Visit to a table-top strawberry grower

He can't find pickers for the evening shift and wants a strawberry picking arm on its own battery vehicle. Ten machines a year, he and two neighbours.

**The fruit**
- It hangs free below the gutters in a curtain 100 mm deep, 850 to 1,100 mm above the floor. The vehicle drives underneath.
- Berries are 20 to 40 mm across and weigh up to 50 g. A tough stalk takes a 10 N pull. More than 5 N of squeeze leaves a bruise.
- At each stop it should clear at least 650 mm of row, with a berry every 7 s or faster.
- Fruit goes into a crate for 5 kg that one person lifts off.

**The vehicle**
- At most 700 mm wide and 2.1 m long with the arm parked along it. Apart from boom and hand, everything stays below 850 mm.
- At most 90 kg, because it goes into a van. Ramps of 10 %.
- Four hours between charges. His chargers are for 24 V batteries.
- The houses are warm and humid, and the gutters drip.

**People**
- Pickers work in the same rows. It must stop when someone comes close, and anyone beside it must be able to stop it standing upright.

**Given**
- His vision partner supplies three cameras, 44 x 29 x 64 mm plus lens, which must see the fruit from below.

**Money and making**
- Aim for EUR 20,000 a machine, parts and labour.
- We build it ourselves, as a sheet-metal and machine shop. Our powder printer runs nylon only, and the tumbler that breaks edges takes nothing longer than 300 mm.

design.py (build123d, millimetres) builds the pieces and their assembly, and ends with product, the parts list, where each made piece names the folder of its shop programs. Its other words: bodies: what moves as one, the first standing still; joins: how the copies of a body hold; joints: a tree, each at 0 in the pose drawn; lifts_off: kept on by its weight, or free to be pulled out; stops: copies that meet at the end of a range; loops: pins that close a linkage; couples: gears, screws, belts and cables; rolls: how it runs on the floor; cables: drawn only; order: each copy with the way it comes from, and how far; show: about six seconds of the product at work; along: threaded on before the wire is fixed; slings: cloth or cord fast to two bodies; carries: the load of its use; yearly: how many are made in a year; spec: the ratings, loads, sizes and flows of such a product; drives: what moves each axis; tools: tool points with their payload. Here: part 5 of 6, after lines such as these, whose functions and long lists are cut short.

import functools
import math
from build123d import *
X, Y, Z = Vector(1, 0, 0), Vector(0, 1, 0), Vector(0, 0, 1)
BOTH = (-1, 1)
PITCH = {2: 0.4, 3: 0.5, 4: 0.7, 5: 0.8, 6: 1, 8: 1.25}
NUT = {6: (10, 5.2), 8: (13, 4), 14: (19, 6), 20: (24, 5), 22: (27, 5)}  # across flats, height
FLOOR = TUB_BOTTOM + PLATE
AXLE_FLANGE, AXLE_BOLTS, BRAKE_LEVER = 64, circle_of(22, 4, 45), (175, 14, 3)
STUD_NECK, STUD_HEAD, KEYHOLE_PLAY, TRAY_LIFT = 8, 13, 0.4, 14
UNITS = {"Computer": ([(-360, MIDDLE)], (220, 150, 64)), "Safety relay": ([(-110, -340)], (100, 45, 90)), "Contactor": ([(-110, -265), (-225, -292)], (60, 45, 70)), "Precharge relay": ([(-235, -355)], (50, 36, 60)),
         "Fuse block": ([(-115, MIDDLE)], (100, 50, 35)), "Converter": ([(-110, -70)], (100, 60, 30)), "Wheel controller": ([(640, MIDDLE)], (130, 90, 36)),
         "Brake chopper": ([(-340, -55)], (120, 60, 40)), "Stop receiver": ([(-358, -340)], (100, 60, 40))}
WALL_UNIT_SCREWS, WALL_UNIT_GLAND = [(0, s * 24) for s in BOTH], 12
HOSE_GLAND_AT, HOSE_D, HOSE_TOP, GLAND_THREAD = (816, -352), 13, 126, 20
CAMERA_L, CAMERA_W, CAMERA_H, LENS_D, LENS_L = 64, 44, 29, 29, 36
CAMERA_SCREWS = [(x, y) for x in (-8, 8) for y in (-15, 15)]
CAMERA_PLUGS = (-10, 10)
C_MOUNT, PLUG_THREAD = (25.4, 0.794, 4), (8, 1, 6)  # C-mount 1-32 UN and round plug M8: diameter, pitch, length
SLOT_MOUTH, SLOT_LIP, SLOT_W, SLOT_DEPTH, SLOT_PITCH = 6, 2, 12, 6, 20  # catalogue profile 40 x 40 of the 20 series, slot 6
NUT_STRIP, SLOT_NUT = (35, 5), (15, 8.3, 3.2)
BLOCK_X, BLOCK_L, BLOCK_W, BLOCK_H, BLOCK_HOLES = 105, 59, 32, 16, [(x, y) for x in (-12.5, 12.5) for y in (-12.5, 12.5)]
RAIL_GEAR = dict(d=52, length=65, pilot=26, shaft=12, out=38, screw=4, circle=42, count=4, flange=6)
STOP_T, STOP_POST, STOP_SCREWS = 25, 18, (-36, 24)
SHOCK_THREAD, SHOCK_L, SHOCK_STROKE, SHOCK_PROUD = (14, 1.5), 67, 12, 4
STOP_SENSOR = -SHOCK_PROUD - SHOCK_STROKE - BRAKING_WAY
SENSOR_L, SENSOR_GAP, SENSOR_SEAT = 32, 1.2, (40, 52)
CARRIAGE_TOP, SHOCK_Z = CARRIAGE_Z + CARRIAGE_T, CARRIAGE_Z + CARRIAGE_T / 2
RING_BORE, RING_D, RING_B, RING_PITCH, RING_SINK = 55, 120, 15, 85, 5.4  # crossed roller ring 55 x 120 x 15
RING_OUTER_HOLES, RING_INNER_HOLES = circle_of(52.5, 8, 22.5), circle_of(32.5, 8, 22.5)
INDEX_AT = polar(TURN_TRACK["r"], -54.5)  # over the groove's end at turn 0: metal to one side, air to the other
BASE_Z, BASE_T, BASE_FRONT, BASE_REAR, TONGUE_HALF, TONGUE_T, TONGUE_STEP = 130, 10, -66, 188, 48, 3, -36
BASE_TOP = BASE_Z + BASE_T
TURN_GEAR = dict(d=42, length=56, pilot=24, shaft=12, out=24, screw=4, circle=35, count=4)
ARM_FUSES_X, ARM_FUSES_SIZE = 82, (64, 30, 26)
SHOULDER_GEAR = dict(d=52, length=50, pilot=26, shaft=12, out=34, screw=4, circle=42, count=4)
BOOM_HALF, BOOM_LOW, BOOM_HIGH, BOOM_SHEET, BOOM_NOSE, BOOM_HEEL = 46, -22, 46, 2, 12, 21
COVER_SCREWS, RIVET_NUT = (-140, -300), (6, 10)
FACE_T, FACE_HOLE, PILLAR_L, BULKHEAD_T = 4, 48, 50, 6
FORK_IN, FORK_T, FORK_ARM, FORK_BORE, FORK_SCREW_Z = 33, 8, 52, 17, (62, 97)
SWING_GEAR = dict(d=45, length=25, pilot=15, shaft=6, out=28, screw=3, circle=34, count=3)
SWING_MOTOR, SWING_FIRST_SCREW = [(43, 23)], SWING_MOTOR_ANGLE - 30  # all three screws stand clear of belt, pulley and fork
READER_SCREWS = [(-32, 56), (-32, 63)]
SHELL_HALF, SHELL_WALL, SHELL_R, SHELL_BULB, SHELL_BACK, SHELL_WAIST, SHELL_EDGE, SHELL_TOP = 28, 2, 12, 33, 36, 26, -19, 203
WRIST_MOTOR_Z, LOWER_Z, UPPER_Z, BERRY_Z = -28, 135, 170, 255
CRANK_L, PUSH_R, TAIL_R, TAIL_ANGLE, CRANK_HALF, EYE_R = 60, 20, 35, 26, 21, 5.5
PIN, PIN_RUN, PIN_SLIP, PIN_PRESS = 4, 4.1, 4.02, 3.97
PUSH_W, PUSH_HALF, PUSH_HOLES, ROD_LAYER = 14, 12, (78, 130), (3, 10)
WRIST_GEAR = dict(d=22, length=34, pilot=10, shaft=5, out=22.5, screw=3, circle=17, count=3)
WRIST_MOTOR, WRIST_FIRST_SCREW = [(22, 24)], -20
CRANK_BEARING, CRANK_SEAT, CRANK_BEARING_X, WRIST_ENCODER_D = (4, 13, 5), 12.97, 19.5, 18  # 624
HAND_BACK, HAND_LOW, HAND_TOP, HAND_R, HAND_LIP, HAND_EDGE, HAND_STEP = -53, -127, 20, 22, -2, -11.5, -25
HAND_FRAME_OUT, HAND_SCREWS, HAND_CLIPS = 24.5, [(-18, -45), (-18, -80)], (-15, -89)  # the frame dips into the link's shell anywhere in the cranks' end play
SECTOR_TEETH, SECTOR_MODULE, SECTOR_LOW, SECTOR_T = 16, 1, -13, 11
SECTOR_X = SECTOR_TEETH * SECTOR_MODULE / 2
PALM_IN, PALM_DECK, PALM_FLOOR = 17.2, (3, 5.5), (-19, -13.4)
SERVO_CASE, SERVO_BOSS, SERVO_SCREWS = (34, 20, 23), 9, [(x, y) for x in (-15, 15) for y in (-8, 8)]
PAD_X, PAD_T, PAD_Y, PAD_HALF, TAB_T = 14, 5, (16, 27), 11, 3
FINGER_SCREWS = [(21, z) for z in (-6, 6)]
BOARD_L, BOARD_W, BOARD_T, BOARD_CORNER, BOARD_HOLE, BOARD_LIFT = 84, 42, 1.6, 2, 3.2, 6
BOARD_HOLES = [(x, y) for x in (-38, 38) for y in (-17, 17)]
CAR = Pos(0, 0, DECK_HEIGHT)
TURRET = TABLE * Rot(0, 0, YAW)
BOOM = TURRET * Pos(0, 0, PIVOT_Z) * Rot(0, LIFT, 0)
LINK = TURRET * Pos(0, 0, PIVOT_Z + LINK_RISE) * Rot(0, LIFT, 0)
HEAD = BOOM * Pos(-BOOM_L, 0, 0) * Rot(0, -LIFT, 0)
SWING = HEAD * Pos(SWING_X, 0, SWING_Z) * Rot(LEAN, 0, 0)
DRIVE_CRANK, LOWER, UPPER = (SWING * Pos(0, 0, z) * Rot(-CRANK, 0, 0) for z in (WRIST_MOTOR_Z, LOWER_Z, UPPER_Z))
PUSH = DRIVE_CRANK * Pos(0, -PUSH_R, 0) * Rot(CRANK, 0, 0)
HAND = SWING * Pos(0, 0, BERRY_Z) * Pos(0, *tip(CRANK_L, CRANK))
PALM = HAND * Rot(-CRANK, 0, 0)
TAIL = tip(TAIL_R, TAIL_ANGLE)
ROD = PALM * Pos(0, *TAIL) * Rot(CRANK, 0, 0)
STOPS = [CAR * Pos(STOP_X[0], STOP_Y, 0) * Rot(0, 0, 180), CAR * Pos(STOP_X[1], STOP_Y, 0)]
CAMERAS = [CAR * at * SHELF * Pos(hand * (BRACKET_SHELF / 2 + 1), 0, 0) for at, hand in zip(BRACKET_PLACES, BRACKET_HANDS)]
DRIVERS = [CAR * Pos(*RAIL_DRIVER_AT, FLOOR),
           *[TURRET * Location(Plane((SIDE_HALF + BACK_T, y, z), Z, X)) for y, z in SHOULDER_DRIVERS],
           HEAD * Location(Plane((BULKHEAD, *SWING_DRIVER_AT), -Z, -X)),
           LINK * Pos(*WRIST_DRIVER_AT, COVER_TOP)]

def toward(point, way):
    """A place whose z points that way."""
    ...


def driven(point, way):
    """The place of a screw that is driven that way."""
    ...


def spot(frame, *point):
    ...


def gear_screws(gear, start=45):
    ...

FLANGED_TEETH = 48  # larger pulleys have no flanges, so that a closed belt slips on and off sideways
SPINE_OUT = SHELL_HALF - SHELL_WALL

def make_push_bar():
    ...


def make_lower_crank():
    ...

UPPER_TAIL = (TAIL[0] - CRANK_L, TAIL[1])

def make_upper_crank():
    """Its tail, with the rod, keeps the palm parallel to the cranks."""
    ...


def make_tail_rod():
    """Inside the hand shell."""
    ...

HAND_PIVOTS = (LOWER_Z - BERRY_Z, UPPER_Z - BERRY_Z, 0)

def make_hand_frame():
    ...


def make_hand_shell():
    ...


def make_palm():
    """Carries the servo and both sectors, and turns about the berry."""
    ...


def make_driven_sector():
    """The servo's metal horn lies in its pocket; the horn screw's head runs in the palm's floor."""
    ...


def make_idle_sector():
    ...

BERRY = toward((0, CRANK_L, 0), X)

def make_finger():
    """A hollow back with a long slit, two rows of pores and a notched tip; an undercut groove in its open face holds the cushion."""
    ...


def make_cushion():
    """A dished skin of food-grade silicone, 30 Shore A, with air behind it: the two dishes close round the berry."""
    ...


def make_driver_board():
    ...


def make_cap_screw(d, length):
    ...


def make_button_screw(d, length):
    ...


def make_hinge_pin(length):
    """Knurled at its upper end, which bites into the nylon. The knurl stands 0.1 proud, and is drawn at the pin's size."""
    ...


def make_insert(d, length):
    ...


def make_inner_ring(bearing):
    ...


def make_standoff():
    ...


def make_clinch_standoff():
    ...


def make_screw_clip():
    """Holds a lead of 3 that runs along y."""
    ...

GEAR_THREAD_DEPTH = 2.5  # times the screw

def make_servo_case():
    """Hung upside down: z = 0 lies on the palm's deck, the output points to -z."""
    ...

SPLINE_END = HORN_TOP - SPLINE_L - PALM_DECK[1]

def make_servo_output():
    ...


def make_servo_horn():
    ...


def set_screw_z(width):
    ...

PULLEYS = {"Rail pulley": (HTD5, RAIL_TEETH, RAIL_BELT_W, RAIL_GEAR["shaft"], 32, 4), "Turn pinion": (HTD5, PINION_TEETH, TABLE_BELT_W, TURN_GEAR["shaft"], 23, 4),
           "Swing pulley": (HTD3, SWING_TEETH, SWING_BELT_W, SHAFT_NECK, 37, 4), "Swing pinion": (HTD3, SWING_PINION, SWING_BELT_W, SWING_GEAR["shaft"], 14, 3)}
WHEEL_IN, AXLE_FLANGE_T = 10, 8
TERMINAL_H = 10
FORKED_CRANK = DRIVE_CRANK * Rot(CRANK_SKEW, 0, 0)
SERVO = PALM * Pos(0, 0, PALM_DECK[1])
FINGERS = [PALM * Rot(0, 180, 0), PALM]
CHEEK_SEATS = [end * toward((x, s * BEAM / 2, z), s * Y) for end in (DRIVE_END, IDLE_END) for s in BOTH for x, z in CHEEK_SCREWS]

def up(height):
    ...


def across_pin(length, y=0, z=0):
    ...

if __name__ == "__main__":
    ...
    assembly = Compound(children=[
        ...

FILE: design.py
        FORKED_CRANK * toward((CRANK_BEARING_X, 0, 0), X) * make_inner_ring(CRANK_BEARING),  # Crank bearing inner ring-1
        PUSH * make_push_bar(),  # Push bar-1
        LOWER * make_lower_crank(),  # Lower crank-1
        UPPER * make_upper_crank(),  # Upper crank-1
        *[SWING * across_pin(50, 0, z) * make_hinge_pin(50) for z in (LOWER_Z, UPPER_Z)],  # Spine pin
        LOWER * across_pin(40, -PUSH_R) * make_hinge_pin(40),  # Push pin-1
        UPPER * Pos(sum(ROD_LAYER) / 2, 0, 0) * across_pin(16, *UPPER_TAIL) * make_hinge_pin(16),  # Tail pin-1
        ROD * make_tail_rod(),  # Tail rod-1
        HAND * make_hand_frame(),  # Hand frame-1
        *[HAND * across_pin(50, 0, z) * make_hinge_pin(50) for z in HAND_PIVOTS[:2]],  # Hand pin
        *[HAND * toward((s * (PALM_IN + 0.3), 0, 0), s * X) * make_hinge_pin(8) for s in BOTH],  # Palm pivot pin
        HAND * make_hand_shell(),  # Hand shell-1
        *[HAND * toward((s * SPINE_OUT, *p), s * X) * make_insert(3, 4) for s in BOTH for p in HAND_SCREWS],  # Hand insert
        *[HAND * toward((s * SHELL_HALF, *p), s * X) * make_button_screw(3, 6) for s in BOTH for p in HAND_SCREWS],  # Hand screw
        *[HAND * toward((0, HAND_BACK + SHELL_WALL, z), Y) * make_screw_clip() for z in HAND_CLIPS],  # Hand clip
        *[HAND * toward((0, HAND_BACK, z), -Y) * make_button_screw(3, 8) for z in HAND_CLIPS],  # Hand clip screw
        PALM * make_palm(),  # Palm-1
        PALM * across_pin(40, *TAIL) * make_hinge_pin(40),  # Rod pin-1
        PALM * toward((SECTOR_X, 0, PALM_DECK[1]), -Z) * make_hinge_pin(24),  # Sector pin-1
        SERVO * make_servo_case(),  # Grip servo-1
        SERVO * Pos(-SECTOR_X, 0, 0) * make_servo_output(),  # Grip servo output-1
        *[PALM * driven((*p, PALM_DECK[0]), Z) * make_cap_screw(2, 6) for p in SERVO_SCREWS],  # Servo screw
        PALM * Pos(-SECTOR_X, 0, 0) * make_driven_sector(),  # Driven sector-1
        PALM * Pos(-SECTOR_X, 0, 0) * make_servo_horn(),  # Servo horn-1
        PALM * driven((-SECTOR_X, 0, SECTOR_LOW), Z) * make_cap_screw(2, 16),  # Horn screw-1
        PALM * Pos(SECTOR_X, 0, 0) * make_idle_sector(),  # Idle sector-1
        *[at * make_finger() for at in FINGERS],  # Finger
        *[at * BERRY * make_cushion() for at in FINGERS],  # Cushion
        *[at * toward((PAD_X, *p), X) * make_insert(3, 4) for at in FINGERS for p in FINGER_SCREWS],  # Finger insert
        *[at * toward((PAD_X + TAB_T, *p), X) * make_button_screw(3, 6) for at in FINGERS for p in FINGER_SCREWS],  # Finger screw
        *[at * Pos(*p, 0) * make_standoff() for at in DRIVERS[:-1] for p in BOARD_HOLES],  # Standoff
        *[DRIVERS[-1] * Pos(*p, -BOOM_SHEET) * make_clinch_standoff() for p in BOARD_HOLES],  # Cowl standoff
        *[at * up(BOARD_LIFT) * make_driver_board() for at in DRIVERS],  # Driver board
        *[at * Pos(*p, BOARD_LIFT + BOARD_T) * make_button_screw(3, 5) for at in DRIVERS for p in BOARD_HOLES],  # Board screw
    ])


# ---- Bill of materials
SHEET, ALLOY, PROFILE, STAINLESS, NYLON = "aluminium 5052-H32", "aluminium 6061-T6", "aluminium 6063-T6", "stainless steel 303", "PA12"
BARE, WHITE, BLACK, LIME, DARK, SINTERED = "aluminium", "#f4f1ea paint", "#1e1e20 paint", "#b0d818 paint", "#48484c paint", "white plastic"
RAIL_UNIT = "brushless servo gear motor 24 V 150 W, planetary 8:1, 2.4 N m, with spring brake 0.4 N m and encoder"
TURN_UNIT = "brushless servo gear motor 24 V 100 W, planetary 26:1, 3.8 N m, with spring brake 0.15 N m and encoder"
SHOULDER_UNIT = "brushless servo gear motor 24 V 150 W, planetary 156:1, 30 N m, with spring brake and encoder"
SWING_UNIT = "flat brushless gear motor 24 V 50 W, 18:1, 1.7 N m, with Hall sensors"
WRIST_UNIT = "brushless gear motor 24 V 12 W, planetary 100:1, 1 N m, with encoder"
GRIP_UNIT = "serial bus servo 34 x 20 x 23, 12 V, steel gears, with current control, 0.45 N m at 0.5 A, 1.4 N m at stall"
HUB_MOTOR = "geared hub motor wheel 310 x 56, 24 V 150 W, 12 N m, with Hall sensors and spring brake with hand release lever"
CASTOR = "swivel castor, top plate 100 x 85, 80 x 30, 65 kg"
GUIDE = "profile rail miniature 15, 1200 long, with two long carriages, 6.37 kN"
IDLER_UNIT = "idler pulley HTD 5M, 30 teeth, on two ball bearings, bore 12"
SLEWING_RING = "bolted crossed roller bearing 55 x 120 x 15, static 29.5 kN"
BOOM_ENCODER = "absolute magnetic encoder 14 bit, 5 V, pulse-width output, with its magnet"
SWING_ENCODER = "absolute magnetic ring encoder, bore 22, 5 V, pulse-width output, with its reader"
WRIST_ENCODER = "absolute magnetic hollow-shaft encoder 12 bit, bore 5 with flat, 5 V, pulse-width output"
BOXED_STOP = "latching mushroom emergency stop 24 V, two NC contacts, in a surface box"


def threads(points, start, end, d, pitch=None, male=False):
    return [{"male": male, "d": d, "pitch": pitch or PITCH[d], "from": [*p, start], "to": [*p, end]} for p in points]


def gear_threads(gear, first_screw):
    return threads(gear_screws(gear, first_screw), 0, -GEAR_THREAD_DEPTH * gear["screw"], gear["screw"])


def made(material, finish, **more):
    return {"material": material, "finish": finish, **more}


def standard(name, **more):
    return {"bought": name, **more}


def bought(name, material, finish, grams, **more):
    return {"bought": name, "material": material, "finish": finish, "grams": grams, **more}


def pulley(name, grams):
    belt, teeth, width, bore, hub, screw = PULLEYS[name]
    ends = {"from": [bore / 2, 0, set_screw_z(width)], "to": [hub / 2, 0, set_screw_z(width)]}
    return bought(f"toothed pulley HTD {belt[0]}M, {teeth} teeth, {width} mm belt, bore {bore}, {'two' if teeth <= FLANGED_TEETH else 'no'} flanges", "aluminium", BARE, grams, threads=[{"male": False, "d": screw, "pitch": PITCH[screw], **ends}])


def hinge_pin(length):
    return bought(f"hinge pin {PIN} x {length}, knurled at one end", "stainless steel", "stainless steel", round(0.1 * length, 1))


def slot_nut(d):
    return bought(f"sliding T-slot nut, slot 6, M{d}", "mild steel", "zinc steel", 3.4, threads=threads([(0, 0)], -0.5, -SLOT_LIP - SLOT_NUT[2], d))


def port(thread, x, s):
    """A threaded socket in the camera's front or back."""
    d, pitch, length = thread
    return {"male": False, "d": d, "pitch": pitch, "from": [x, s * CAMERA_L / 2, CAMERA_H / 2], "to": [x, s * (CAMERA_L / 2 - length - 1), CAMERA_H / 2]}


def stud_threads(thread):
    d, pitch, length = thread
    return threads([(0, 0)], 0, -length, d, pitch, True)


CAMERA = bought("colour camera 12 V 3 W, global shutter, C-mount", "aluminium", "#a02832 paint", 80, threads=threads(CAMERA_SCREWS, 0, 4, 3) + [port(C_MOUNT, 0, 1)] + [port(PLUG_THREAD, x, -1) for x in CAMERA_PLUGS])
PANEL_THREAD = threads([(0, 0)], 0, -14, 22, 1.5, True)
GUSSET = bought("cast angle bracket 42 x 42 for slot profile", "aluminium", "dark grey paint", 36)
CABLE_CLIP = bought("self-adhesive cable clip for a cable of 6", "PA6", "black plastic", 1)
PANEL_NUT = bought("panel nut M22 x 1.5", "brass", "nickel", 8, threads=threads([(0, 0)], 0, NUT[22][1], 22, 1.5))
PROXIMITY = bought("inductive proximity switch M8 x 1, 24 V, PNP, 2 mm on any metal", "brass", "nickel", 12, threads=threads([(0, 0)], -0.6, 4 - SENSOR_L, 8, 1, True))

# Piece: count, the body that carries it (or the bodies that share its copies), what it is
PIECES = {
    # Vehicle
    "Chassis": (1, "frame", made(SHEET, BARE)),
    "Wall nut": (22, "frame", standard("CLINCH M5")),
    "Lip nut": (14, "frame", standard("CLINCH M5")),
    "Floor nut": (6, "frame", standard("CLINCH M5")),
    "Case nut": (20, "frame", standard("CLINCH M4")),
    "Front wall": (1, "frame", made(SHEET, WHITE)),
    "Front nut": (4, "frame", standard("CLINCH M5")),
    "Tray nut": (2, "frame", standard("CLINCH M5")),
    "Rear wall": (1, "frame", made(SHEET, BLACK)),
    "Rear nut": (4, "frame", standard("CLINCH M5")),
    "Hatch": (1, "frame", made(SHEET, BLACK)),
    "Hatch nut": (4, "frame", standard("CLINCH M5")),
    "Hatch screw": (4, "frame", standard("ISO7380 M5x8")),
    "White panel": (2, "frame", made(SHEET, WHITE)),
    "Black panel": (2, "frame", made(SHEET, BLACK)),
    "Panel screw": (30, "frame", standard("ISO7380 M5x10")),
    "Hub motor stator": (2, "frame", bought(HUB_MOTOR, "steel", "steel", 1900, threads=threads(AXLE_BOLTS, 0, AXLE_FLANGE_T, 6))),
    "Hub motor rotor": (2, ["near wheel", "far wheel"], bought(HUB_MOTOR, "aluminium", BARE, 1700)),
    "Tyre": (2, ["near wheel", "far wheel"], bought(HUB_MOTOR, "polyurethane", "black rubber", 900)),
    "Wheel screw": (8, "frame", standard("ISO4762 M6x10")),
    "Castor plate": (2, "frame", bought(CASTOR, "zinc steel", "zinc steel", 295)),
    "Castor fork": (2, ["near castor", "far castor"], bought(CASTOR, "zinc steel", "zinc steel", 256)),
    "Castor wheel": (2, ["near castor wheel", "far castor wheel"], bought(CASTOR, "PP", "grey plastic", 125)),
    "Castor screw": (8, "frame", standard("ISO4762 M6x16")),
    "Castor nut": (8, "frame", standard("ISO7040 M6")),
    "Battery": (1, "frame", bought("LiFePO4 battery 24 V 50 Ah, with 60 A fuse, protection board, thermistor and terminal boots", "ABS", "black plastic", 11500)),
    "Battery angle": (2, "frame", GUSSET),
    "Angle screw": (2, "frame", standard("ISO7380 M5x10")),
    "Battery strap": (1, "frame", made(SHEET, BARE)),
    "Strap pad": (2, "frame", bought("self-adhesive closed-cell EPDM foam tape 20 x 6", "foam", "black rubber", 1)),
    "Strap screw": (4, "frame", standard("ISO7380 M5x8")),
    "Computer": (1, "frame", bought("fanless computer 12 V 40 W with three camera ports, CAN and ultra-wideband radio", "aluminium", BLACK, 1900)),
    "Safety relay": (1, "frame", bought("safety relay 24 V with six two-channel inputs, monitored reset and contactor feedback", "PA6", "yellow plastic", 220)),
    "Contactor": (2, "frame", bought("DC contactor 24 V 60 A with mirror contact", "PA6", "grey plastic", 350)),
    "Precharge relay": (1, "frame", bought("precharge time relay 24 V, 0.5 s, with resistor 10 ohm 25 W", "PA6", "grey plastic", 120)),
    "Fuse block": (1, "frame", bought("fuse block 32 V for eight blade fuses, with minus bar, signal terminals and lid", "PA6", "black plastic", 160)),
    "Converter": (1, "frame", bought("DC converter 24 V to 12 V 8 A, fused", "aluminium", BARE, 260)),
    "Wheel controller": (1, "frame", bought("two-channel brushless controller 24 V 2 x 15 A, CAN", "aluminium", BARE, 480)),
    "Brake chopper": (1, "frame", bought("brake chopper 24 V, switching at 31 V, with resistor 1.5 ohm 50 W", "aluminium", BARE, 350)),
    "Stop receiver": (1, "frame", bought("radio emergency stop receiver 24 V 3 W, two safe outputs", "PC", "yellow plastic", 200)),
    "Case screw": (20, "frame", standard("ISO7380 M4x8")),
    "Stop box": (1, "frame", bought(BOXED_STOP, "PC", "yellow plastic", 110, threads=threads(WALL_UNIT_SCREWS, 0, 9, 5))),
    "Stop box button": (1, "frame", bought(BOXED_STOP, "PA6", "red plastic", 60)),
    "Transmitter cradle": (1, "frame", bought("charging cradle 24 V for the radio stop's transmitter", "PC", "black plastic", 110, threads=threads(WALL_UNIT_SCREWS, 0, 9, 5))),
    "Stop transmitter": (1, "frame", bought("hand transmitter of the radio emergency stop, with latching mushroom button", "PC", "yellow plastic", 150)),
    "Wall unit screw": (4, "frame", standard("ISO7380 M5x10")),
    "Scanner bracket": (2, "frame", made(SHEET, BARE)),
    "Scanner bracket nut": (4, "frame", standard("CLINCH M5")),
    "Scanner bracket screw": (4, "frame", standard("ISO7380 M5x10")),
    "Scanner": (2, "frame", bought("safety laser scanner 24 V 6 W, 270 degrees, 3 m field, two safe outputs", "aluminium", "yellow paint", 600, threads=threads(WALL_UNIT_SCREWS, 0, -9, 5))),
    "Scanner screw": (4, "frame", standard("ISO7380 M5x10")),
    "Scanner grommet": (2, "frame", bought("split rubber grommet with cord grip for a lead of 5, for a 16 mm hole, 3 mm panel", "rubber", "black rubber", 1.5)),
    "Antenna": (2, "frame", bought("ultra-wideband puck antenna with its coaxial lead, for a 22 mm hole", "ABS", "black plastic", 40, threads=PANEL_THREAD)),
    "Stop antenna": (1, "frame", bought("868 MHz puck antenna with its coaxial lead, for a 22 mm hole", "ABS", "black plastic", 40, threads=PANEL_THREAD)),
    "Stop button": (1, "frame", bought("latching mushroom emergency stop 24 V, two NC contacts, for a 22 mm hole", "PA6", "red plastic", 60, threads=PANEL_THREAD)),
    "Reset button": (1, "frame", bought("push button 24 V, one NO contact, for a 22 mm hole", "PA6", "blue plastic", 30, threads=PANEL_THREAD)),
    "Main switch": (1, "frame", bought("main switch 24 V with 50 A circuit breaker, 22 mm", "PA6", "black plastic", 90, threads=PANEL_THREAD)),
    "Charge socket": (1, "frame", bought("charge socket, three shrouded female contacts, 30 V 15 A, 22 mm", "PA6", "black plastic", 30, threads=PANEL_THREAD)),
    "Switch nut": (7, "frame", PANEL_NUT),
    "Release button": (3, ["frame", "turret", "turret"], bought("recessed push button 24 V 2 A, two changeover contacts, for a 22 mm hole", "PA6", "black plastic", 30, threads=PANEL_THREAD)),
    "Release button nut": (3, ["frame", "turret", "turret"], PANEL_NUT),
    "Hose gland": (1, "frame", bought("conduit gland M20 x 1.5 for a hose of 13", "PA6", "black plastic", 12, threads=threads([(0, 0)], 0, -10, GLAND_THREAD, 1.5, True))),
    "Gland nut": (1, "frame", bought("lock nut M20 x 1.5", "PA6", "black plastic", 2, threads=threads([(0, 0)], 0, NUT[GLAND_THREAD][1], GLAND_THREAD, 1.5))),
    "Deck seal": (2, "frame", bought("self-adhesive closed-cell EPDM foam tape 10 x 5", "foam", "black rubber", 3)),
    "Deck": (1, "frame", made(SHEET, BARE)),
    "Deck nut": (6, "frame", standard("CLINCH M5")),
    "Small deck nut": (6, "frame", standard("CLINCH M4")),
    "Deck screw": (14, "frame", standard("ISO7380 M5x10", finish="stainless steel")),
    "Cross member": (5, "frame", made(ALLOY, BARE)),
    "Cross member screw": (5, "frame", standard("ISO7380 M5x12", finish="stainless steel")),
    "Harness grommet": (1, "frame", bought("split rubber grommet with cord grip for a cable of 9, for a 30 mm hole, 3 mm panel", "rubber", "black rubber", 7)),
    "Lead grommet": (2, "frame", bought("split rubber grommet with cord grip for four leads of 5, for a 30 mm hole, 3 mm panel", "rubber", "black rubber", 7)),
    "Sensor grommet": (2, "frame", bought("split rubber grommet for a lead of 3, for a 10 mm hole, 6 mm panel", "rubber", "black rubber", 0.7)),
    "Tray": (1, "tray", made(SHEET, WHITE)),
    "Tray stud": (2, "frame", bought("low-head shoulder screw M5, shoulder 8 x 2.4", "stainless steel", "stainless steel", 4, threads=threads([(0, 0)], 0, -7, 5, male=True))),
    "Calibration plate": (1, "frame", bought("chequered calibration plate, 9 x 7 squares of 30", "acrylic", "white plastic", 200, inside="black paint")),
    # Cameras
    "Camera post": (1, "frame", made(SHEET, BLACK)),
    "Post nut": (4, "frame", standard("CLINCH M5")),
    "Post screw": (2, "frame", standard("ISO7380 M5x8")),
    "Left camera bracket": (1, "frame", made(SHEET, BARE)),
    "Camera bracket": (2, "frame", made(SHEET, BARE)),
    "Bracket screw": (6, "frame", standard("ISO7380 M5x8", finish="stainless steel")),
    "Camera": (3, "frame", CAMERA),
    "Lens": (3, "frame", bought("C-mount lens 6 mm", "aluminium", BLACK, 55, threads=stud_threads(C_MOUNT))),
    "Camera plug": (6, "frame", bought("round plug M8 x 1, on its lead", "brass", "nickel", 8, threads=stud_threads(PLUG_THREAD))),
    "Camera screw": (12, "frame", standard("ISO4762 M3x6", finish="stainless steel")),
    # Rail
    "Beam": (1, "frame", made(PROFILE, BARE)),
    "Slot nut": (24, "frame", slot_nut(5)),
    "Beam screw": (10, "frame", standard("ISO4762 M5x40")),
    "Gusset": (2, "frame", GUSSET),
    "Gusset screw": (4, "frame", standard("ISO7380 M5x10")),
    "Nut strip": (1, "frame", made(ALLOY, BARE)),
    "Top slot nut": (16, "frame", slot_nut(4)),
    "Strip screw": (16, "frame", standard("ISO10642 M4x10")),
    "Guide rail": (1, "frame", bought(GUIDE, "bearing steel", "ground steel", 1272)),
    "Guide block": (2, "carriage", bought(GUIDE, "bearing steel", "ground steel", 92, threads=threads(BLOCK_HOLES, BLOCK_H, BLOCK_H - 4, 3))),
    "Guide screw": (30, "frame", standard("ISO4762 M3x10")),
    "Motor cheek": (1, "frame", made(ALLOY, BARE)),
    "Plain cheek": (1, "frame", made(ALLOY, BARE)),
    "Idler cheek": (2, "frame", made(ALLOY, BARE)),
    "Cheek washer": (8, "frame", standard("ISO7089 M5")),
    "Cheek screw": (8, "frame", standard("ISO4762 M5x14")),
    "End bridge": (2, "frame", made(ALLOY, BARE)),
    "Bridge screw": (8, "frame", standard("ISO4762 M4x12")),
    "Pulley guard": (2, "frame", made(NYLON, "black plastic")),
    "Guard insert": (2, "frame", standard("INSERT M4x6")),
    "Guard screw": (2, "frame", standard("ISO7380 M4x12")),
    "Idler floor": (1, "frame", made(NYLON, "black plastic")),
    "Idler floor insert": (1, "frame", standard("INSERT M4x6")),
    "Idler floor screw": (1, "frame", standard("ISO7380 M4x12")),
    "Rail gearhead": (1, "frame", bought(RAIL_UNIT, "steel", "steel", 560, threads=gear_threads(RAIL_GEAR, 45))),
    "Rail gear shaft": (1, "rail pulley", bought(RAIL_UNIT, "steel", "ground steel", 45)),
    "Rail motor flange": (1, "frame", bought(RAIL_UNIT, "steel", BLACK, 70)),
    "Rail motor": (1, "frame", bought(RAIL_UNIT, "steel", "steel", 480)),
    "Rail brake": (1, "frame", bought(RAIL_UNIT, "steel", BLACK, 130)),
    "Rail encoder": (1, "frame", bought(RAIL_UNIT, "steel", "black plastic", 40)),
    "Rail motor screw": (4, "frame", standard("ISO4762 M4x12")),
    "Rail pulley": (1, "rail pulley", pulley("Rail pulley", 85)),
    "Rail set screw": (1, "rail pulley", standard("ISO4026 M4x8")),
    "Motor support": (1, "frame", made(NYLON, "black plastic")),
    "Support screw": (4, "frame", standard("ISO7380 M4x12")),
    "Idler axle": (1, "frame", made(STAINLESS, "stainless steel")),
    "Idler sleeve": (1, "frame", bought(IDLER_UNIT, "bearing steel", "ground steel", 36)),
    "Idler wheel": (1, "idler", bought(IDLER_UNIT, "aluminium", BARE, 62)),
    "Idler cap": (2, "frame", made(SHEET, BARE)),
    "Idler cap screw": (2, "frame", standard("ISO7380 M5x10", finish="stainless steel")),
    "Tension screw": (2, "frame", standard("ISO4762 M4x45")),
    "Rail belt": (1, "frame", bought("timing belt HTD 5M, 15 wide, open, polyurethane on steel cords", "rubber", "#e6dcb4 plastic", 170, flexible=True)),
    "Stop block": (2, "frame", made(ALLOY, BARE, threads=threads([(STOP_SENSOR, 0)], *SENSOR_SEAT, 8, 1) + [{"male": False, "d": SHOCK_THREAD[0], "pitch": SHOCK_THREAD[1], "from": [0, 0, SHOCK_Z], "to": [STOP_POST, 0, SHOCK_Z]}])),
    "Stop screw": (4, "frame", standard("ISO4762 M5x30")),
    "Shock absorber": (2, "frame", bought("hydraulic shock absorber M14 x 1.5, stroke 12, 20 J", "steel", "nickel", 65, threads=threads([(0, 0)], -1, 1 - SHOCK_L, *SHOCK_THREAD, True))),
    "Shock absorber nut": (2, "frame", bought("lock nut M14 x 1.5", "steel", "zinc steel", 7, threads=threads([(0, 0)], 0, NUT[SHOCK_THREAD[0]][1], *SHOCK_THREAD))),
    "Limit switch": (2, "frame", PROXIMITY),
    "Limit switch nut": (2, "frame", standard("ISO4035 M8x1")),
    # Carriage
    "Carriage": (1, "carriage", made(ALLOY, BLACK)),
    "Block screw": (8, "carriage", standard("ISO4762 M3x10")),
    "Belt keeper": (2, "carriage", made(SHEET, BARE)),
    "Keeper screw": (8, "carriage", standard("ISO7380 M4x12", finish="stainless steel")),
    "Skirt": (1, "carriage", made(SHEET, BARE)),
    "Skirt nut": (2, "carriage", standard("CLINCH M4")),
    "Skirt screw": (4, "carriage", standard("ISO7380 M4x10", finish="stainless steel")),
    "Drag chain": (1, "frame", bought("drag chain 18 x 34, pitch 25, least radius 35, with pivoting end links and tie combs", "PA6", "black plastic", 190)),
    "Chain screw": (4, ["frame", "frame", "carriage", "carriage"], standard("ISO7380 M4x8")),
    # Turntable
    "Turntable foot": (1, "carriage", made(ALLOY, BLACK)),
    "Foot screw": (4, "carriage", standard("ISO4762 M5x16", finish="stainless steel")),
    "Neck dowel": (2, "carriage", standard("ISO2338 4x20")),
    "Turntable disc": (1, "carriage", made(ALLOY, BARE)),
    "Turntable pulley": (1, "carriage", made(ALLOY, BARE)),
    "Neck screw": (4, "carriage", standard("ISO4762 M5x30")),
    "Turn stop pad": (2, "carriage", bought("round rubber buffer 10 x 8, 90 Shore A", "rubber", "black rubber", 0.8)),
    "Slewing outer ring": (1, "carriage", bought(SLEWING_RING, "bearing steel", "ground steel", 631)),
    "Slewing inner ring": (1, "turret", bought(SLEWING_RING, "bearing steel", "ground steel", 369, threads=threads(RING_INNER_HOLES, RING_B, 0, 5))),
    "Ring screw": (8, "carriage", standard("ISO4762 M5x25", finish="stainless steel")),
    "Turntable hub": (1, "turret", made(ALLOY, BARE)),
    "Shoulder base": (1, "turret", made(ALLOY, BARE, threads=threads([INDEX_AT], BASE_Z, BASE_TOP, 8, 1))),
    "Base screw": (8, "turret", standard("ISO4762 M5x16", finish="stainless steel")),
    "Bumper": (2, "turret", standard("FOOT 10x3")),
    "Index switch": (1, "turret", PROXIMITY),
    "Index switch nut": (1, "turret", standard("ISO4035 M8x1")),
    "Turn stop pin": (1, "turret", standard("ISO2338 6x18")),
    "Arm fuse block": (1, "turret", bought("fuse block 32 V 30 A for four mini blade fuses, with minus bar, signal terminals and lid", "PA6", "black plastic", 70)),
    "Arm fuse block screw": (2, "turret", standard("ISO7380 M4x10")),
    "Motor cup": (1, "turret", made(ALLOY, BARE)),
    "Cup washer": (4, "turret", standard("ISO7089 M4")),
    "Cup screw": (4, "turret", standard("ISO4762 M4x12")),
    "Turn gearhead": (1, "turret", bought(TURN_UNIT, "steel", "steel", 330, threads=gear_threads(TURN_GEAR, 45))),
    "Turn gear shaft": (1, "turn pinion", bought(TURN_UNIT, "steel", "ground steel", 35)),
    "Turn motor": (1, "turret", bought(TURN_UNIT, "steel", BLACK, 340)),
    "Turn brake": (1, "turret", bought(TURN_UNIT, "steel", "steel", 100)),
    "Turn encoder": (1, "turret", bought(TURN_UNIT, "steel", "black plastic", 30)),

    "Turn motor screw": (4, "turret", standard("ISO7380 M4x12")),
    "Turn pinion": (1, "turn pinion", pulley("Turn pinion", 26)),
    "Turn set screw": (1, "turn pinion", standard("ISO4026 M4x4")),
    "Turn belt": (1, "turret", bought("timing belt HTD 550-5M, 9 wide", "rubber", "black rubber", 19, flexible=True)),
    "Turn guard": (1, "turret", made(NYLON, "black plastic")),
    "Turn guard insert": (2, "turret", standard("INSERT M4x6")),
    "Turn guard screw": (2, "turret", standard("ISO4762 M4x16")),
    # Shoulder
    "Side plate": (2, "turret", made(ALLOY, BLACK)),
    "Side plate dowel": (4, "turret", standard("ISO2338 4x16")),
    "Side plate screw": (4, "turret", standard("ISO4762 M5x12")),
    "Shoulder bearing outer ring": (2, "turret", standard("BEARING 6004")),
    "Shoulder bearing inner ring": (2, "boom", standard("BEARING 6004")),
    "Motor mount": (1, "turret", made(ALLOY, BARE)),
    "Shoulder gearhead": (1, "turret", bought(SHOULDER_UNIT, "steel", "steel", 520, threads=gear_threads(SHOULDER_GEAR, 0))),
    "Shoulder gear shaft": (1, "boom", bought(SHOULDER_UNIT, "steel", "ground steel", 42)),
    "Shoulder input stages": (1, "turret", bought(SHOULDER_UNIT, "steel", "steel", 260)),
    "Shoulder motor": (1, "turret", bought(SHOULDER_UNIT, "steel", BLACK, 440)),
    "Shoulder brake": (1, "turret", bought(SHOULDER_UNIT, "steel", "steel", 110)),
    "Shoulder encoder": (1, "turret", bought(SHOULDER_UNIT, "steel", "black plastic", 25)),
    "Shoulder motor screw": (4, "turret", standard("ISO4762 M4x12")),
    "Mount screw": (4, "turret", standard("ISO4762 M4x20")),
    "Bearing cap": (1, "turret", made(ALLOY, BARE)),
    "Cap screw": (4, "turret", standard("ISO7380 M4x12")),
    "Boom encoder": (1, "turret", bought(BOOM_ENCODER, "PA6", "black plastic", 12)),
    "Boom encoder magnet": (1, "boom", bought(BOOM_ENCODER, "aluminium", BARE, 5)),
    "Encoder screw": (2, "turret", standard("ISO7380 M3x6")),
    "Back plate": (1, "turret", made(SHEET, "#34383e paint")),
    "Back clip": (2, "turret", CABLE_CLIP),
    "Harness clip": (1, "turret", bought("self-adhesive cable clip for a cable of 9", "PA6", "black plastic", 1)),
    "Portal": (1, "turret", made(NYLON, LIME)),
    "Portal insert": (4, "turret", standard("INSERT M4x6")),
    "Tie screw": (4, "turret", standard("ISO4762 M4x75")),
    "Hood": (1, "turret", made(NYLON, WHITE)),
    "Hood tail": (1, "turret", made(NYLON, WHITE)),
    "Hood screw": (6, "turret", standard("ISO7380 M3x8", finish="stainless steel")),
    "Motor pod": (1, "turret", made(NYLON, LIME)),
    "Pod screw": (2, "turret", standard("ISO4762 M3x12")),
    "Motor sleeve": (1, "turret", made(PROFILE, DARK)),
    "Sleeve cap": (1, "turret", made(ALLOY, BARE)),
    # Boom
    "Boom": (1, "boom", made(SHEET, LIME)),
    "Boom clip": (4, "boom", CABLE_CLIP),
    "Boom wall clip": (2, "boom", CABLE_CLIP),
    "Boom saddle": (1, "boom", bought("self-adhesive wire saddle, 12 inside", "PA6", "black plastic", 1)),
    "Plug clip": (2, "boom", bought("self-adhesive cable clip for a cable of 12", "PA6", "black plastic", 1)),
    "Link plug": (1, "boom", bought("push-pull cable plug and socket with collets, 12 across, 16 poles, keyed, 1.5 A", "brass", "nickel", 22)),
    "Boom root": (1, "boom", made(ALLOY, BARE)),
    "Root dowel": (4, "boom", standard("ISO2338 4x16")),
    "Stub shaft": (2, "boom", made("alloy steel 42CrMo4", "blackened steel")),
    "Stub screw": (8, "boom", standard("ISO4762 M4x16")),
    "Head axle": (1, "boom", made(STAINLESS, "stainless steel")),
    "Axle screw": (2, "boom", standard("ISO7380 M6x12")),
    "Level link": (1, "link", made(PROFILE, BARE)),
    "Tube plug": (2, "link", bought("end plug for square tube 30 x 30 x 2", "LDPE", "black plastic", 3)),
    "Rivet nut": (2, "link", bought("flush blind rivet nut M4", "stainless steel", "stainless steel", 1.2, threads=threads([(0, 0)], 0, -RIVET_NUT[1], 4))),
    "Shoulder bush": (2, "link", made("acetal (POM)", "black plastic")),
    "Head bush": (2, "link", made("acetal (POM)", "black plastic")),
    "Shoulder pin": (1, "turret", made(STAINLESS, "stainless steel")),
    "Head pin": (1, "head", made(STAINLESS, "stainless steel")),
    "Pin clip": (4, ["turret", "head"], standard("DIN6799 6")),
    "Boom cover": (1, "link", made(SHEET, WHITE)),
    "Cover screw": (2, "link", standard("ISO7380 M4x12", finish="stainless steel")),
    "Cowl": (1, "link", made(NYLON, DARK)),
    "Cowl grommet": (1, "link", bought("split rubber grommet for an 18 mm hole, 2 mm panel", "rubber", "black rubber", 1)),
    "Cowl nut": (3, "link", standard("CLINCH M4")),
    "Cowl screw": (3, "link", standard("ISO7380 M4x8")),
    # Head
    "Head bearing outer ring": (2, "head", standard("BEARING 6801")),
    "Head bearing inner ring": (2, "boom", standard("BEARING 6801")),
    "Near fork": (1, "head", made(ALLOY, BLACK)),
    "Far fork": (1, "head", made(ALLOY, BLACK)),
    "Bulkhead": (1, "head", made(ALLOY, BARE)),
    "Head grommet": (1, "head", bought("split rubber grommet for an 18 mm hole, 6 mm panel", "rubber", "black rubber", 1.5)),
    "Fork screw": (4, "head", standard("ISO4762 M4x16")),
    "Swing barrel": (1, "head", made(ALLOY, BARE)),
    "Barrel screw": (4, "head", standard("ISO4762 M3x12")),
    "Swing bearing outer ring": (2, "head", standard("BEARING 6805")),
    "Swing bearing inner ring": (2, "swing", standard("BEARING 6805")),
    "Swing spacer": (1, "swing", made(ALLOY, BARE)),
    "Pillar": (3, "head", bought("hexagon standoff M4 x 50, female-female", "aluminium", BARE, 5, threads=threads([(0, 0)], 0, 10, 4) + threads([(0, 0)], PILLAR_L, PILLAR_L - 10, 4))),
    "Pillar screw": (3, "head", standard("ISO7380 M4x12")),
    "Face plate": (1, "head", made(ALLOY, LIME)),
    "Swing stop pad": (2, "head", bought("round rubber buffer 8 x 4, 90 Shore A", "rubber", "black rubber", 0.3)),
    "Face screw": (2, "head", standard("ISO7380 M4x12")),
    "Sunk face screw": (1, "head", standard("ISO10642 M4x12")),
    "Swing gearhead": (1, "head", bought(SWING_UNIT, "steel", "steel", 130, threads=gear_threads(SWING_GEAR, SWING_FIRST_SCREW))),
    "Swing gear shaft": (1, "swing pinion", bought(SWING_UNIT, "steel", "ground steel", 8)),
    "Swing motor": (1, "head", bought(SWING_UNIT, "steel", BLACK, 110)),
    "Swing motor screw": (3, "head", standard("ISO4762 M3x12")),
    "Swing pinion": (1, "swing pinion", pulley("Swing pinion", 10)),
    "Pinion set screw": (1, "swing pinion", standard("ISO4026 M3x4")),
    "Swing belt": (1, "head", bought("timing belt HTD 225-3M, 9 wide", "rubber", "black rubber", 4.4, flexible=True)),
    "Swing reader": (1, "head", bought(SWING_ENCODER, "zinc", "zinc", 10, threads=[{"male": False, "d": 3, "pitch": PITCH[3], "from": [x, FORK_IN, z], "to": [x, FORK_IN - 6, z]} for x, z in READER_SCREWS])),
    "Reader screw": (2, "head", standard("ISO7380 M3x12")),
    "Head cover": (1, "head", made(NYLON, WHITE)),
    "Head cover insert": (2, "head", standard("INSERT M3x6")),
    "Head floor": (1, "head", made(NYLON, WHITE)),
    "Head cover screw": (4, "head", standard("ISO7380 M3x8", finish="stainless steel")),
    "Swing shaft": (1, "swing", made("aluminium 7075-T6", BARE)),
    "Swing stop pin": (1, "swing", standard("ISO2338 6x12")),
    "V-ring": (1, "swing", bought("V-ring seal V-38A", "rubber NBR", "black rubber", 2)),
    "Circlip": (1, "swing", bought("shaft circlip DIN 471 25 x 1.2", "spring steel", "blackened steel", 1.9, flexible=True)),
    "Swing pulley": (1, "swing", pulley("Swing pulley", 70)),
    "Swing set screw": (1, "swing", standard("ISO4026 M4x8")),
    "Pole ring": (1, "swing", bought(SWING_ENCODER, "mild steel", "blackened steel", 30)),
    # Swing link and wrist
    "Link plate": (1, "swing", made(SHEET, BARE)),
    "Flange screw": (4, "swing", standard("ISO7380 M4x8", finish="stainless steel")),
    "Link shell": (1, "swing", made(NYLON, DARK)),
    "Link spine": (1, "swing", made(NYLON, SINTERED)),
    "Pin cover": (1, "swing", made(NYLON, SINTERED)),
    "Link tie": (1, "swing", bought("cable tie 3.6 x 140, nylon, 180 N", "PA6", "black plastic", 0.3, flexible=True)),
    "Spine insert": (4, "swing", standard("INSERT M4x6")),
    "Spine screw": (4, "swing", standard("ISO10642 M4x12")),
    "Collar": (1, "swing", made(NYLON, LIME)),
    "Collar insert": (2, "swing", standard("INSERT M3x4")),
    "Collar screw": (2, "swing", standard("ISO4762 M3x16", finish="stainless steel")),
    "Wrist gearhead": (1, "swing", bought(WRIST_UNIT, "steel", "steel", 80, threads=gear_threads(WRIST_GEAR, WRIST_FIRST_SCREW))),
    "Wrist gear shaft": (1, "drive crank", bought(WRIST_UNIT, "steel", "ground steel", 5)),
    "Wrist motor": (1, "swing", bought(WRIST_UNIT, "steel", BLACK, 50)),
    "Wrist motor screw": (3, "swing", standard("ISO10642 M3x8")),
    "Wrist motor can": (1, "swing", made(NYLON, "#77757a paint")),
    "Wrist encoder": (1, "swing", bought(WRIST_ENCODER, "PA6", "black plastic", 2)),
    "Wrist encoder hub": (1, "drive crank", bought(WRIST_ENCODER, "PA6", "black plastic", 1)),
    "Drive crank": (1, "drive crank", made(ALLOY, BARE)),
    "Crank set screw": (1, "drive crank", standard("ISO4026 M3x5")),
    "Crank pin": (1, "drive crank", bought("hardened dowel pin 4 m6 x 30, steel, ISO 8734", "hardened steel, 60 HRC", "ground steel", 3)),
    "Crank journal": (1, "drive crank", standard("ISO2338 4x16")),
    "Crank bearing outer ring": (1, "swing", standard("BEARING 624")),
    "Crank bearing inner ring": (1, "drive crank", standard("BEARING 624")),
    "Push bar": (1, "push bar", made(NYLON, SINTERED)),
    "Lower crank": (1, "lower crank", made(NYLON, SINTERED)),
    "Upper crank": (1, "upper crank", made(NYLON, SINTERED)),
    "Spine pin": (2, "swing", hinge_pin(50)),
    "Push pin": (1, "lower crank", hinge_pin(40)),
    "Tail pin": (1, "upper crank", hinge_pin(16)),
    "Tail rod": (1, "tail rod", made(NYLON, SINTERED)),
    # Hand
    "Hand frame": (1, "hand", made(NYLON, SINTERED)),
    "Hand pin": (2, "hand", hinge_pin(50)),
    "Palm pivot pin": (2, "hand", hinge_pin(8)),
    "Hand shell": (1, "hand", made(NYLON, DARK)),
    "Hand insert": (4, "hand", standard("INSERT M3x4")),
    "Hand screw": (4, "hand", standard("ISO7380 M3x6")),
    "Hand clip": (2, "hand", bought("cable clip for a lead of 3, with thread M3", "PA6", "black plastic", 0.4, threads=threads([(0, 0)], 0, 6, 3))),
    "Hand clip screw": (2, "hand", standard("ISO7380 M3x8")),
    "Palm": (1, "palm", made(NYLON, SINTERED)),
    "Rod pin": (1, "palm", hinge_pin(40)),
    "Sector pin": (1, "palm", hinge_pin(24)),
    "Grip servo": (1, "palm", bought(GRIP_UNIT, "aluminium", BLACK, 35, threads=threads(SERVO_SCREWS, 0, 5, 2))),
    "Grip servo output": (1, "driven finger", bought(GRIP_UNIT, "steel", "steel", 1.4, threads=threads([(0, 0)], SPLINE_END, SPLINE_END + 4, 2))),
    "Servo screw": (4, "palm", standard("ISO4762 M2x6")),
    "Driven sector": (1, "driven finger", made(NYLON, SINTERED)),
    "Servo horn": (1, "driven finger", bought("aluminium servo horn, 25 teeth, one arm of 11.5", "aluminium", BARE, 0.5)),
    "Horn screw": (1, "driven finger", standard("ISO4762 M2x16")),
    "Idle sector": (1, "idle finger", made(NYLON, SINTERED)),
    "Finger": (2, ["driven finger", "idle finger"], made(NYLON, "#f2d99c plastic")),
    "Cushion": (2, ["driven finger", "idle finger"], made("silicone", "#f2d99c plastic")),
    "Finger insert": (4, ["driven finger", "idle finger"], standard("INSERT M3x4")),
    "Finger screw": (4, ["driven finger", "idle finger"], standard("ISO7380 M3x6", finish="stainless steel")),
    # Drivers: rail, turntable, shoulder, swing, wrist
    "Standoff": (16, ["frame", "turret", "turret", "head"], bought("male-female hexagon standoff M3 x 6 + 4", "brass", "brass", 1.3, threads=threads([(0, 0)], 0, -4, 3, male=True) + threads([(0, 0)], BOARD_LIFT, BOARD_LIFT - 4.5, 3))),
    "Cowl standoff": (4, "link", standard("STANDOFF M3x8")),
    "Driver board": (5, ["frame", "turret", "turret", "head", "link"], made("FR4", "green plastic")),
    "Board screw": (20, ["frame", "turret", "turret", "head", "link"], standard("ISO7380 M3x5")),
}


def copies(name, share=0, of=1):
    """All copies of a piece, or one of several equal shares."""
    count = PIECES[name][0] // of
    return [f"{name}-{share * count + k + 1}" for k in range(count)]


def bodies():
    found = {}
    for name, (_, carriers, _) in PIECES.items():
        carriers = [carriers] if isinstance(carriers, str) else carriers
        for k, body in enumerate(carriers):
            found.setdefault(body, []).extend(copies(name, k, len(carriers)))
    return found


def heading(frame, way):
    return list(Vector(spot(frame, *way)) - frame.position)


def hinge(name, on, moves, frame, axis=Z, span=None, **more):
    return {"name": name, "type": "hinge", "on": on, "moves": moves, "at": list(frame.position), "axis": heading(frame, axis), **({"range": list(span)} if span else {}), **more}


def loop(first, second, frame, axis):
    return {"between": [first, second], "at": list(frame.position), "axis": heading(frame, axis)}


def joined(name, holder, how):
    """Each copy with the copy that holds it."""
    pieces, holders = copies(name), copies(holder)
    return [[piece, holders[k * len(holders) // len(pieces)], how] for k, piece in enumerate(pieces)]


def named(what, share=0, of=1):
    return [c for name in what.split(", ") for c in (copies(name, share, of) if name in PIECES else [name])]


def first(what, share=0, of=1):
    return {"put": named(what, share, of)}


def put(what, frame, way, travel, share=0, of=1):
    return {**first(what, share, of), "from": heading(frame, way), "travel": travel}


def from_inside(what, inward, share=0, of=1, aside=0):
    """Down into the open chassis, aside under its lip, then on to an end wall."""
    return {**first(what, share, of), "path": [[inward * 50, 0, 0], [inward * 50, aside, 0], [0, 0, 300]]}


def both_sides(frame, way, *stages):
    """The same steps from either side."""
    return [put(what, frame, s * way, travel, k, 2) for k, s in enumerate(BOTH) for what, travel in stages]


def laid(what, how="wound"):
    return {**first(what), "in_place": how}


def built(name, frame, way, travel, *steps):
    """A group that is built aside and then put in."""
    return [{"group": name, "steps": list(steps)}, put("@" + name, frame, way, travel)]


def driver(k):
    feet = [put("Standoff", DRIVERS[k], Z, 12, k, len(DRIVERS) - 1)] if k < len(DRIVERS) - 1 else [put("Cowl standoff", DRIVERS[k], -Z, 12)]
    return feet + [put(what, DRIVERS[k], Z, 12, k, len(DRIVERS)) for what in ("Driver board", "Board screw")]


def camera(k):
    bracket = "Left camera bracket-1" if k == 0 else f"Camera bracket-{k}"
    return [*built(f"camera {k + 1}", CAR, Z, 60, first(bracket), put("Camera", CAMERAS[k], Z, 40, k, 3), put("Camera screw", CAMERAS[k], -Z, 9, k, 3),
                   put("Lens", CAMERAS[k], Y, 10, k, 3), put("Camera plug", CAMERAS[k], -Y, 10, k, 3)), put("Bracket screw", CAR, Z, 12, k, 3)]


ORDER = [
    first("Chassis"), *both_sides(CAR, -Y, ("Wall nut", 8)), put("Lip nut, Floor nut, Case nut", CAR, -Z, 8),
    *built("front wall", CAR, -X, 100, first("Front wall"), *both_sides(CAR, -Y, ("Front nut", 8)), put("Tray nut", CAR, X, 8), put("Scanner bracket nut", CAR, X, 8, 0, 2)),
    *built("rear wall", CAR, X, 100, first("Rear wall"), *both_sides(CAR, -Y, ("Rear nut", 8)), put("Hatch nut", CAR, -X, 8), put("Scanner bracket nut", CAR, -X, 8, 1, 2)),
    *both_sides(CAR, Y, ("White panel, Black panel", 20), ("Panel screw", 15), ("Hub motor stator, Hub motor rotor, Tyre", 30)),
    *[{**first("Wheel screw", k, 2), "path": [[0, -s * 60, 0], [0, 0, 300]]} for k, s in enumerate(BOTH)],
    put("Castor plate, Castor fork, Castor wheel", CAR, -Z, 30), put("Castor screw", CAR, Z, 20), put("Castor nut", CAR, -Z, 12),
    *driver(0), put("Stop box, Stop box button, Antenna-1", CAR, -X, 30), put("Transmitter cradle, Antenna-2, Stop antenna, Stop button, Reset button, Main switch, Charge socket, Release button-1", CAR, X, 60),
    *[from_inside("Wall unit screw", -s, k, 2, -40) for k, s in enumerate(BOTH)], from_inside("Switch nut-1", 1), *[from_inside(nut, -1) for nut in [*copies("Switch nut")[1:], "Release button nut-1"]],
    *[step for k, s in enumerate(BOTH) for step in built(f"scanner {k + 1}", CAR, s * X, 30, first("Scanner bracket", k, 2), put("Scanner", CAR, -Z, 20, k, 2), put("Scanner screw", CAR, Z, 12, k, 2))],
    *both_sides(CAR, X, ("Scanner bracket screw", 12), ("Scanner grommet", 10)),
    put("Battery angle", CAR, Z, 300), put("Angle screw", CAR, Z, 12), put("Battery, " + ", ".join(UNITS), CAR, Z, 300), put("Case screw", CAR, Z, 10),
    *built("strap", CAR, Z, 300, first("Battery strap"), put("Strap pad", CAR, -Z, 200)), put("Strap screw, Deck seal", CAR, Z, 12),
    *built("deck", CAR, Z, 60,
           first("Deck"), put("Deck nut, Small deck nut", CAR, -Z, 8), put("Hose gland", CAR, Z, 15), put("Gland nut", CAR, -Z, 12),
           *built("post", CAR, Z, 20, first("Camera post"), put("Post nut", CAR, Z, 8, 0, 2), put("Post nut", CAR, -Z, 8, 1, 2)), put("Post screw", CAR, -Z, 12),
           *built("rail", CAR, Z, 20, first("Beam"), put("Slot nut, Top slot nut", CAR, X, 1300), put("Nut strip", CAR, Z, 10), put("Strip screw", CAR, Z, 12),
                  put("Guide rail", CAR, Z, 20), put("Guide screw", CAR, Z, 30), put("Guide block", CAR, X, 850)),
           put("Cross member", CAR, -Z, 15), put("Cross member screw", CAR, Z, 15), put("Beam screw", CAR, -Z, 45)),
    put("Deck screw", CAR, Z, 15), put("Harness grommet, Lead grommet, Sensor grommet", CAR, Z, 12), put("Gusset", CAR, Z, 50), put("Gusset screw", CAR, -Y, 12, 0, 2), put("Gusset screw", CAR, Z, 12, 1, 2),
    *built("rail drive", CAR, -Y, 60,
           first("Motor cheek"), put("Rail gearhead, Rail gear shaft, Rail motor flange, Rail motor, Rail brake, Rail encoder", CAR, -Y, 50), put("Rail motor screw", CAR, Y, 20),
           put("Rail pulley", CAR, Y, 40), put("Rail set screw", CAR, X, 12)),
    put("Plain cheek, Idler cheek-1", CAR, Y, 20),
    *built("idler", CAR, -Y, 70, first("Idler axle"), put("Idler sleeve, Idler wheel", CAR, Y, 50)), put("Idler cheek-2", CAR, -Y, 20),
    *[put(what, at, Z, 20, k, 4) for k, at in enumerate(CHEEK_SEATS[::2]) for what in ("Cheek washer", "Cheek screw")],
    *built("idler floor", CAR, -X, 75, first("Idler floor"), put("Idler floor insert", CAR, -X, 8)),
    *both_sides(CAR, -X, ("End bridge", 15), ("Bridge screw", 15)), put("Idler floor screw", CAR, -X, 14), put("Tension screw", CAR, -X, 50), *both_sides(CAR, Y, ("Idler cap", 8), ("Idler cap screw", 12)),
    *[step for k, s in enumerate(BOTH) for step in built(f"guard {k + 1}", CAR, Z, 40, first("Pulley guard", k, 2), put("Guard insert", CAR, -s * X, 8, k, 2))], *both_sides(CAR, -X, ("Guard screw", 14)),
    put("Motor support", CAR, -Y, 30), put("Support screw", CAR, Z, 14),
    *[step for k, at in enumerate(STOPS) for step in built(f"stop {k + 1}", CAR, Y, 30, first("Stop block", k, 2), put("Shock absorber", at, -X, 70, k, 2), put("Shock absorber nut", at, X, 50, k, 2),
                                                            put("Limit switch", at, Z, 40, k, 2), put("Limit switch nut", at, -Z, 20, k, 2))],
    put("Stop screw", CAR, Y, 35),
    put("Hatch", CAR, X, 15), put("Hatch screw", CAR, X, 12),  # once the rail's motor and switches are plugged in through it
    put("Carriage", CAR, Z, 30), put("Block screw", CAR, Z, 15),
    laid("Rail belt", "threaded"), put("Belt keeper", CAR, Z, 15), put("Keeper screw", CAR, Z, 15),
    laid("Drag chain"), put("Chain screw", CAR, Z, 10, 0, 2), *built("skirt", CAR, -Y, 80, first("Skirt"), put("Skirt nut", CAR, -Z, 8)), put("Skirt screw", CAR, Z, 14), put("Chain screw", CAR, Z, 10, 1, 2),
    *built("turntable", CAR, Z, 30,
           first("Turntable disc"), put("Turn stop pad", CAR, Z, 14), put("Turntable pulley", CAR, -Z, 40),
           *built("foot", CAR, -Z, 12, first("Turntable foot"), put("Neck dowel", CAR, Z, 25)), put("Neck screw", CAR, Z, 60)),
    put("Foot screw", CAR, Z, 20), put("Slewing outer ring, Slewing inner ring", CAR, Z, 20), put("Ring screw", CAR, Z, 35), put("Turntable hub", CAR, Z, 15),
    *built("shoulder", CAR, Z, 50,
           first("Shoulder base"), put("Side plate dowel, Turn stop pin, Index switch", CAR, Z, 20), put("Index switch nut", CAR, Z, 30),
           put("Side plate, Bumper, Arm fuse block", CAR, Z, 20), put("Side plate screw", CAR, -Z, 20), put("Arm fuse block screw", CAR, Z, 12),
           *built("turn drive", CAR, Z, 60,
                  first("Motor cup"), put("Turn gearhead, Turn gear shaft, Turn motor, Turn brake, Turn encoder", CAR, Z, 60), put("Turn motor screw", CAR, -Z, 15),
                  put("Turn pinion", CAR, -Z, 25), put("Turn set screw", TURRET, X, 8)),
           put("Cup washer", CAR, Z, 10), put("Cup screw", CAR, Z, 15)),
    put("Base screw", CAR, Z, 25),
    laid("Turn belt"),  # it hangs round the neck beforehand, and is only now hooked over the pinion
    *built("turn guard", TURRET, X, 190, first("Turn guard"), put("Turn guard insert", CAR, Z, 8)), put("Turn guard screw", CAR, Z, 18),
    *built("boom", BOOM, -X, 90, first("Boom"), put("Boom clip, Boom saddle, Plug clip, Boom root", BOOM, Z, 70), put("Boom wall clip", BOOM, -Y, 15), *both_sides(BOOM, Y, ("Root dowel", 20))),
    *both_sides(BOOM, Y, ("Stub shaft", 35), ("Stub screw", 45), ("Shoulder bearing outer ring, Shoulder bearing inner ring", 20)),
    *built("shoulder drive", TURRET, -Y, 40,
           first("Motor mount"), put("Shoulder gearhead, Shoulder gear shaft, Shoulder input stages, Shoulder motor, Shoulder brake, Shoulder encoder", TURRET, -Y, 40), put("Shoulder motor screw", TURRET, Y, 22)),
    put("Mount screw", TURRET, -Y, 25),
    put("Boom encoder magnet", TURRET, Y, 15), put("Bearing cap", TURRET, Y, 10), put("Cap screw", TURRET, Y, 15), put("Boom encoder", TURRET, Y, 10), put("Encoder screw", TURRET, Y, 10),
    *built("head", BOOM, -X, 70,
           first("Bulkhead"), put("Head grommet", HEAD, X, 12),
           *built("barrel", HEAD, -X, 20, first("Swing barrel"), put("Swing spacer", HEAD, X, 50), *both_sides(HEAD, X, ("Swing bearing outer ring, Swing bearing inner ring", 12))),
           put("Barrel screw", HEAD, X, 15), put("Pillar", HEAD, -X, 10), put("Pillar screw", HEAD, X, 15),
           put("Swing gearhead, Swing gear shaft, Swing motor", HEAD, -X, 60), put("Swing pinion", HEAD, X, 25), put("Pinion set screw", HEAD, Y, 8),
           *built("fork", HEAD, X, 30,
                  first("Head axle"), *both_sides(HEAD, Y, ("Head bearing outer ring, Head bearing inner ring", 15)), put("Near fork", HEAD, -Y, 20), put("Far fork", HEAD, Y, 20)),
           put("Fork screw", HEAD, -X, 20), *driver(3),
           put("Face plate", HEAD, -X, 15), put("Face screw, Sunk face screw, Swing stop pad", HEAD, -X, 15),
           *built("shaft", HEAD, -X, 100, first("Swing shaft"), put("V-ring, Swing stop pin", HEAD, X, 100)),  # pressed its last 7, against a sleeve on the rear inner ring
           put("Circlip", HEAD, X, 40), laid("Swing belt"), put("Swing pulley", HEAD, X, 32), put("Swing set screw", SWING, Z, 10),  # the slack belt goes over the pinion, then the pulley slides into its loop
           put("Swing motor screw", HEAD, X, 15),  # tightened with the belt taut
           put("Pole ring", HEAD, X, 10), put("Swing reader", HEAD, X, 50), put("Reader screw", HEAD, Y, 15),
           *built("head cover", HEAD, Z, 135, first("Head cover"), put("Head cover insert", HEAD, -Z, 8)), put("Head floor", HEAD, -Z, 15), put("Head cover screw", HEAD, -Z, 12)),
    *both_sides(BOOM, Y, ("Axle screw", 15)),
    *built("link", LINK, Z, 120, first("Level link"), put("Rivet nut", LINK, Z, 14), *both_sides(LINK, X, ("Tube plug", 8)), *both_sides(LINK, Y, ("Shoulder bush, Head bush", 10))),
    put("Shoulder pin, Head pin", TURRET, -Y, 150), put("Pin clip", TURRET, -X, 12),
    *built("swing link", SWING, -X, 30,
           first("Palm"),
           *built("sectors", PALM, Y, 35, first("Driven sector"), put("Servo horn", PALM, Z, 16), put("Idle sector", PALM, Z, 30), *both_sides(PALM, X, ("Finger insert", 8))),
           put("Sector pin", PALM, -Z, 20), put("Grip servo, Grip servo output", PALM, Z, 40), put("Servo screw, Horn screw", PALM, -Z, 25),
           put("Tail rod", HAND, -Y, 25), put("Rod pin", HAND, X, 45), put("Upper crank", HAND, -Z, 30), put("Tail pin", HAND, X, 25),
           *built("hand frame", HAND, Y, 120, first("Hand frame"), *both_sides(HAND, X, ("Hand insert", 8))),
           *both_sides(HAND, X, ("Palm pivot pin", 12)), put("Lower crank", HAND, -Z, 30), put("Hand pin", HAND, X, 55), put("Push bar", SWING, -Z, 30), put("Push pin", SWING, X, 45),
           put("Drive crank", SWING, -Z, 30), put("Crank pin", SWING, X, 35),
           *built("spine", SWING, Y, 60, first("Link spine"), put("Spine insert", SWING, X, 10), put("Collar insert", SWING, -X, 8), laid("Link tie", "tied")), put("Spine pin", SWING, X, 55),
           # The bearing is pressed on its journal at the bench; a flat punch then sets both, against an anvil that backs the crank through the encoder's empty seat
           *built("crank bearing", SWING, X, 20, first("Crank journal"), put("Crank bearing outer ring, Crank bearing inner ring", SWING, X, 10)),
           put("Wrist encoder, Wrist encoder hub", SWING, -X, 8),
           put("Link shell", SWING, -Z, 270), put("Pin cover", SWING, -X, 8),  # the lead's half of the plug waits in the spine's side hole, and is then pushed out by its cable
           *built("wrist drive", SWING, -X, 50,
                  first("Collar"), put("Wrist gearhead, Wrist gear shaft, Wrist motor", SWING, -X, 45), put("Wrist motor screw", SWING, X, 12)),
           put("Collar screw", SWING, -X, 30), put("Crank set screw", FORKED_CRANK, Y, 35), put("Wrist motor can", SWING, -X, 70), put("Link plate", SWING, X, 10), put("Spine screw", SWING, X, 15),
           *[step for k, at in enumerate(FINGERS) for step in built(f"finger {k + 1}", at, X, 30, first("Finger", k, 2), put("Cushion", at, -X, 20, k, 2))], *both_sides(PALM, X, ("Finger screw", 10)),
           *built("hand shell", HAND, -Y, 70, first("Hand shell"), put("Hand clip", HAND, Y, 10), put("Hand clip screw", HAND, -Y, 10)), *both_sides(HAND, X, ("Hand screw", 10))),
    put("Flange screw", SWING, -X, 12), put("Link plug", BOOM, Z, 25),  # that half goes straight through the shaft, and is mated in the open boom
    *built("boom cover", LINK, Z, 120, first("Boom cover"), put("Cowl nut", LINK, -Z, 8), put("Cowl grommet", LINK, Z, 8), *driver(4)),
    put("Cover screw", LINK, Z, 15), put("Cowl", LINK, Z, 40), put("Cowl screw", LINK, Z, 10),
    *built("portal", CAR, Z, 260, first("Portal"), put("Portal insert", TURRET, X, 10)),
    *built("back plate", CAR, Z, 180, first("Back plate"), put("Back clip, Harness clip", TURRET, X, 10), *driver(1), *driver(2)), put("Tie screw", TURRET, X, 80),
    *built("hood", CAR, Z, 260, first("Hood"), put("Hood tail", TURRET, X, 15), put("Release button-2, Release button-3", TURRET, Y, 50), put("Release button nut-2, Release button nut-3", TURRET, -Y, 50)),
    *both_sides(TURRET, Y, ("Hood screw", 12)),
    put("Motor pod", TURRET, -Y, 220), put("Pod screw", TURRET, -Y, 80), put("Motor sleeve", TURRET, -Y, 130), put("Sleeve cap", TURRET, -Y, 10),
    *camera(0), *camera(1), *camera(2), put("Calibration plate", CAR, Z, 15), put("Stop transmitter", CAR, Z, 70), put("Tray stud", CAR, -X, 12), {**first("Tray"), "path": [[0, 0, TRAY_LIFT], [-30, 0, 0]]},
]


def on(body, frame, *points):
    """Points of a cable's way; three more numbers give its direction there."""
    return [(body, Vector(spot(frame, *p[:3])), heading(frame, p[3:]) if p[3:] else None) for p in points]


def deck(*points):
    return on("frame", CAR, *points)


def cable(d, *stretches, finish="black rubber"):
    stops, through = [stop for stretch in stretches for stop in stretch], []
    for k, (body, point, way) in enumerate(stops):
        legs = [(b[1] - a[1]) / (b[1] - a[1]).length ** 2 for a, b in zip(stops[max(k - 1, 0):k + 1], stops[max(k, 1):k + 2])]
        through.append([body, list(point), list(Vector(way or sum(legs, Vector())).normalized())])
    return {"d": d, "finish": finish, "through": through}


def terminal(name, along, way, copy=0):
    places, (_, _, height) = UNITS[name]
    return deck((places[copy][0] + along, places[copy][1], FLOOR + height + TERMINAL_H, 0, 0, way))


def arm_terminal(y, way=1):
    return on("turret", TURRET, (ARM_FUSES_X, y, BASE_TOP + ARM_FUSES_SIZE[2] + TERMINAL_H, 0, 0, way))


DRIVER_BODIES = PIECES["Driver board"][1]


def socket(k, at, *way):
    return on(DRIVER_BODIES[k], DRIVERS[k], (*at, BOARD_LIFT + BOARD_T + 4, *way))
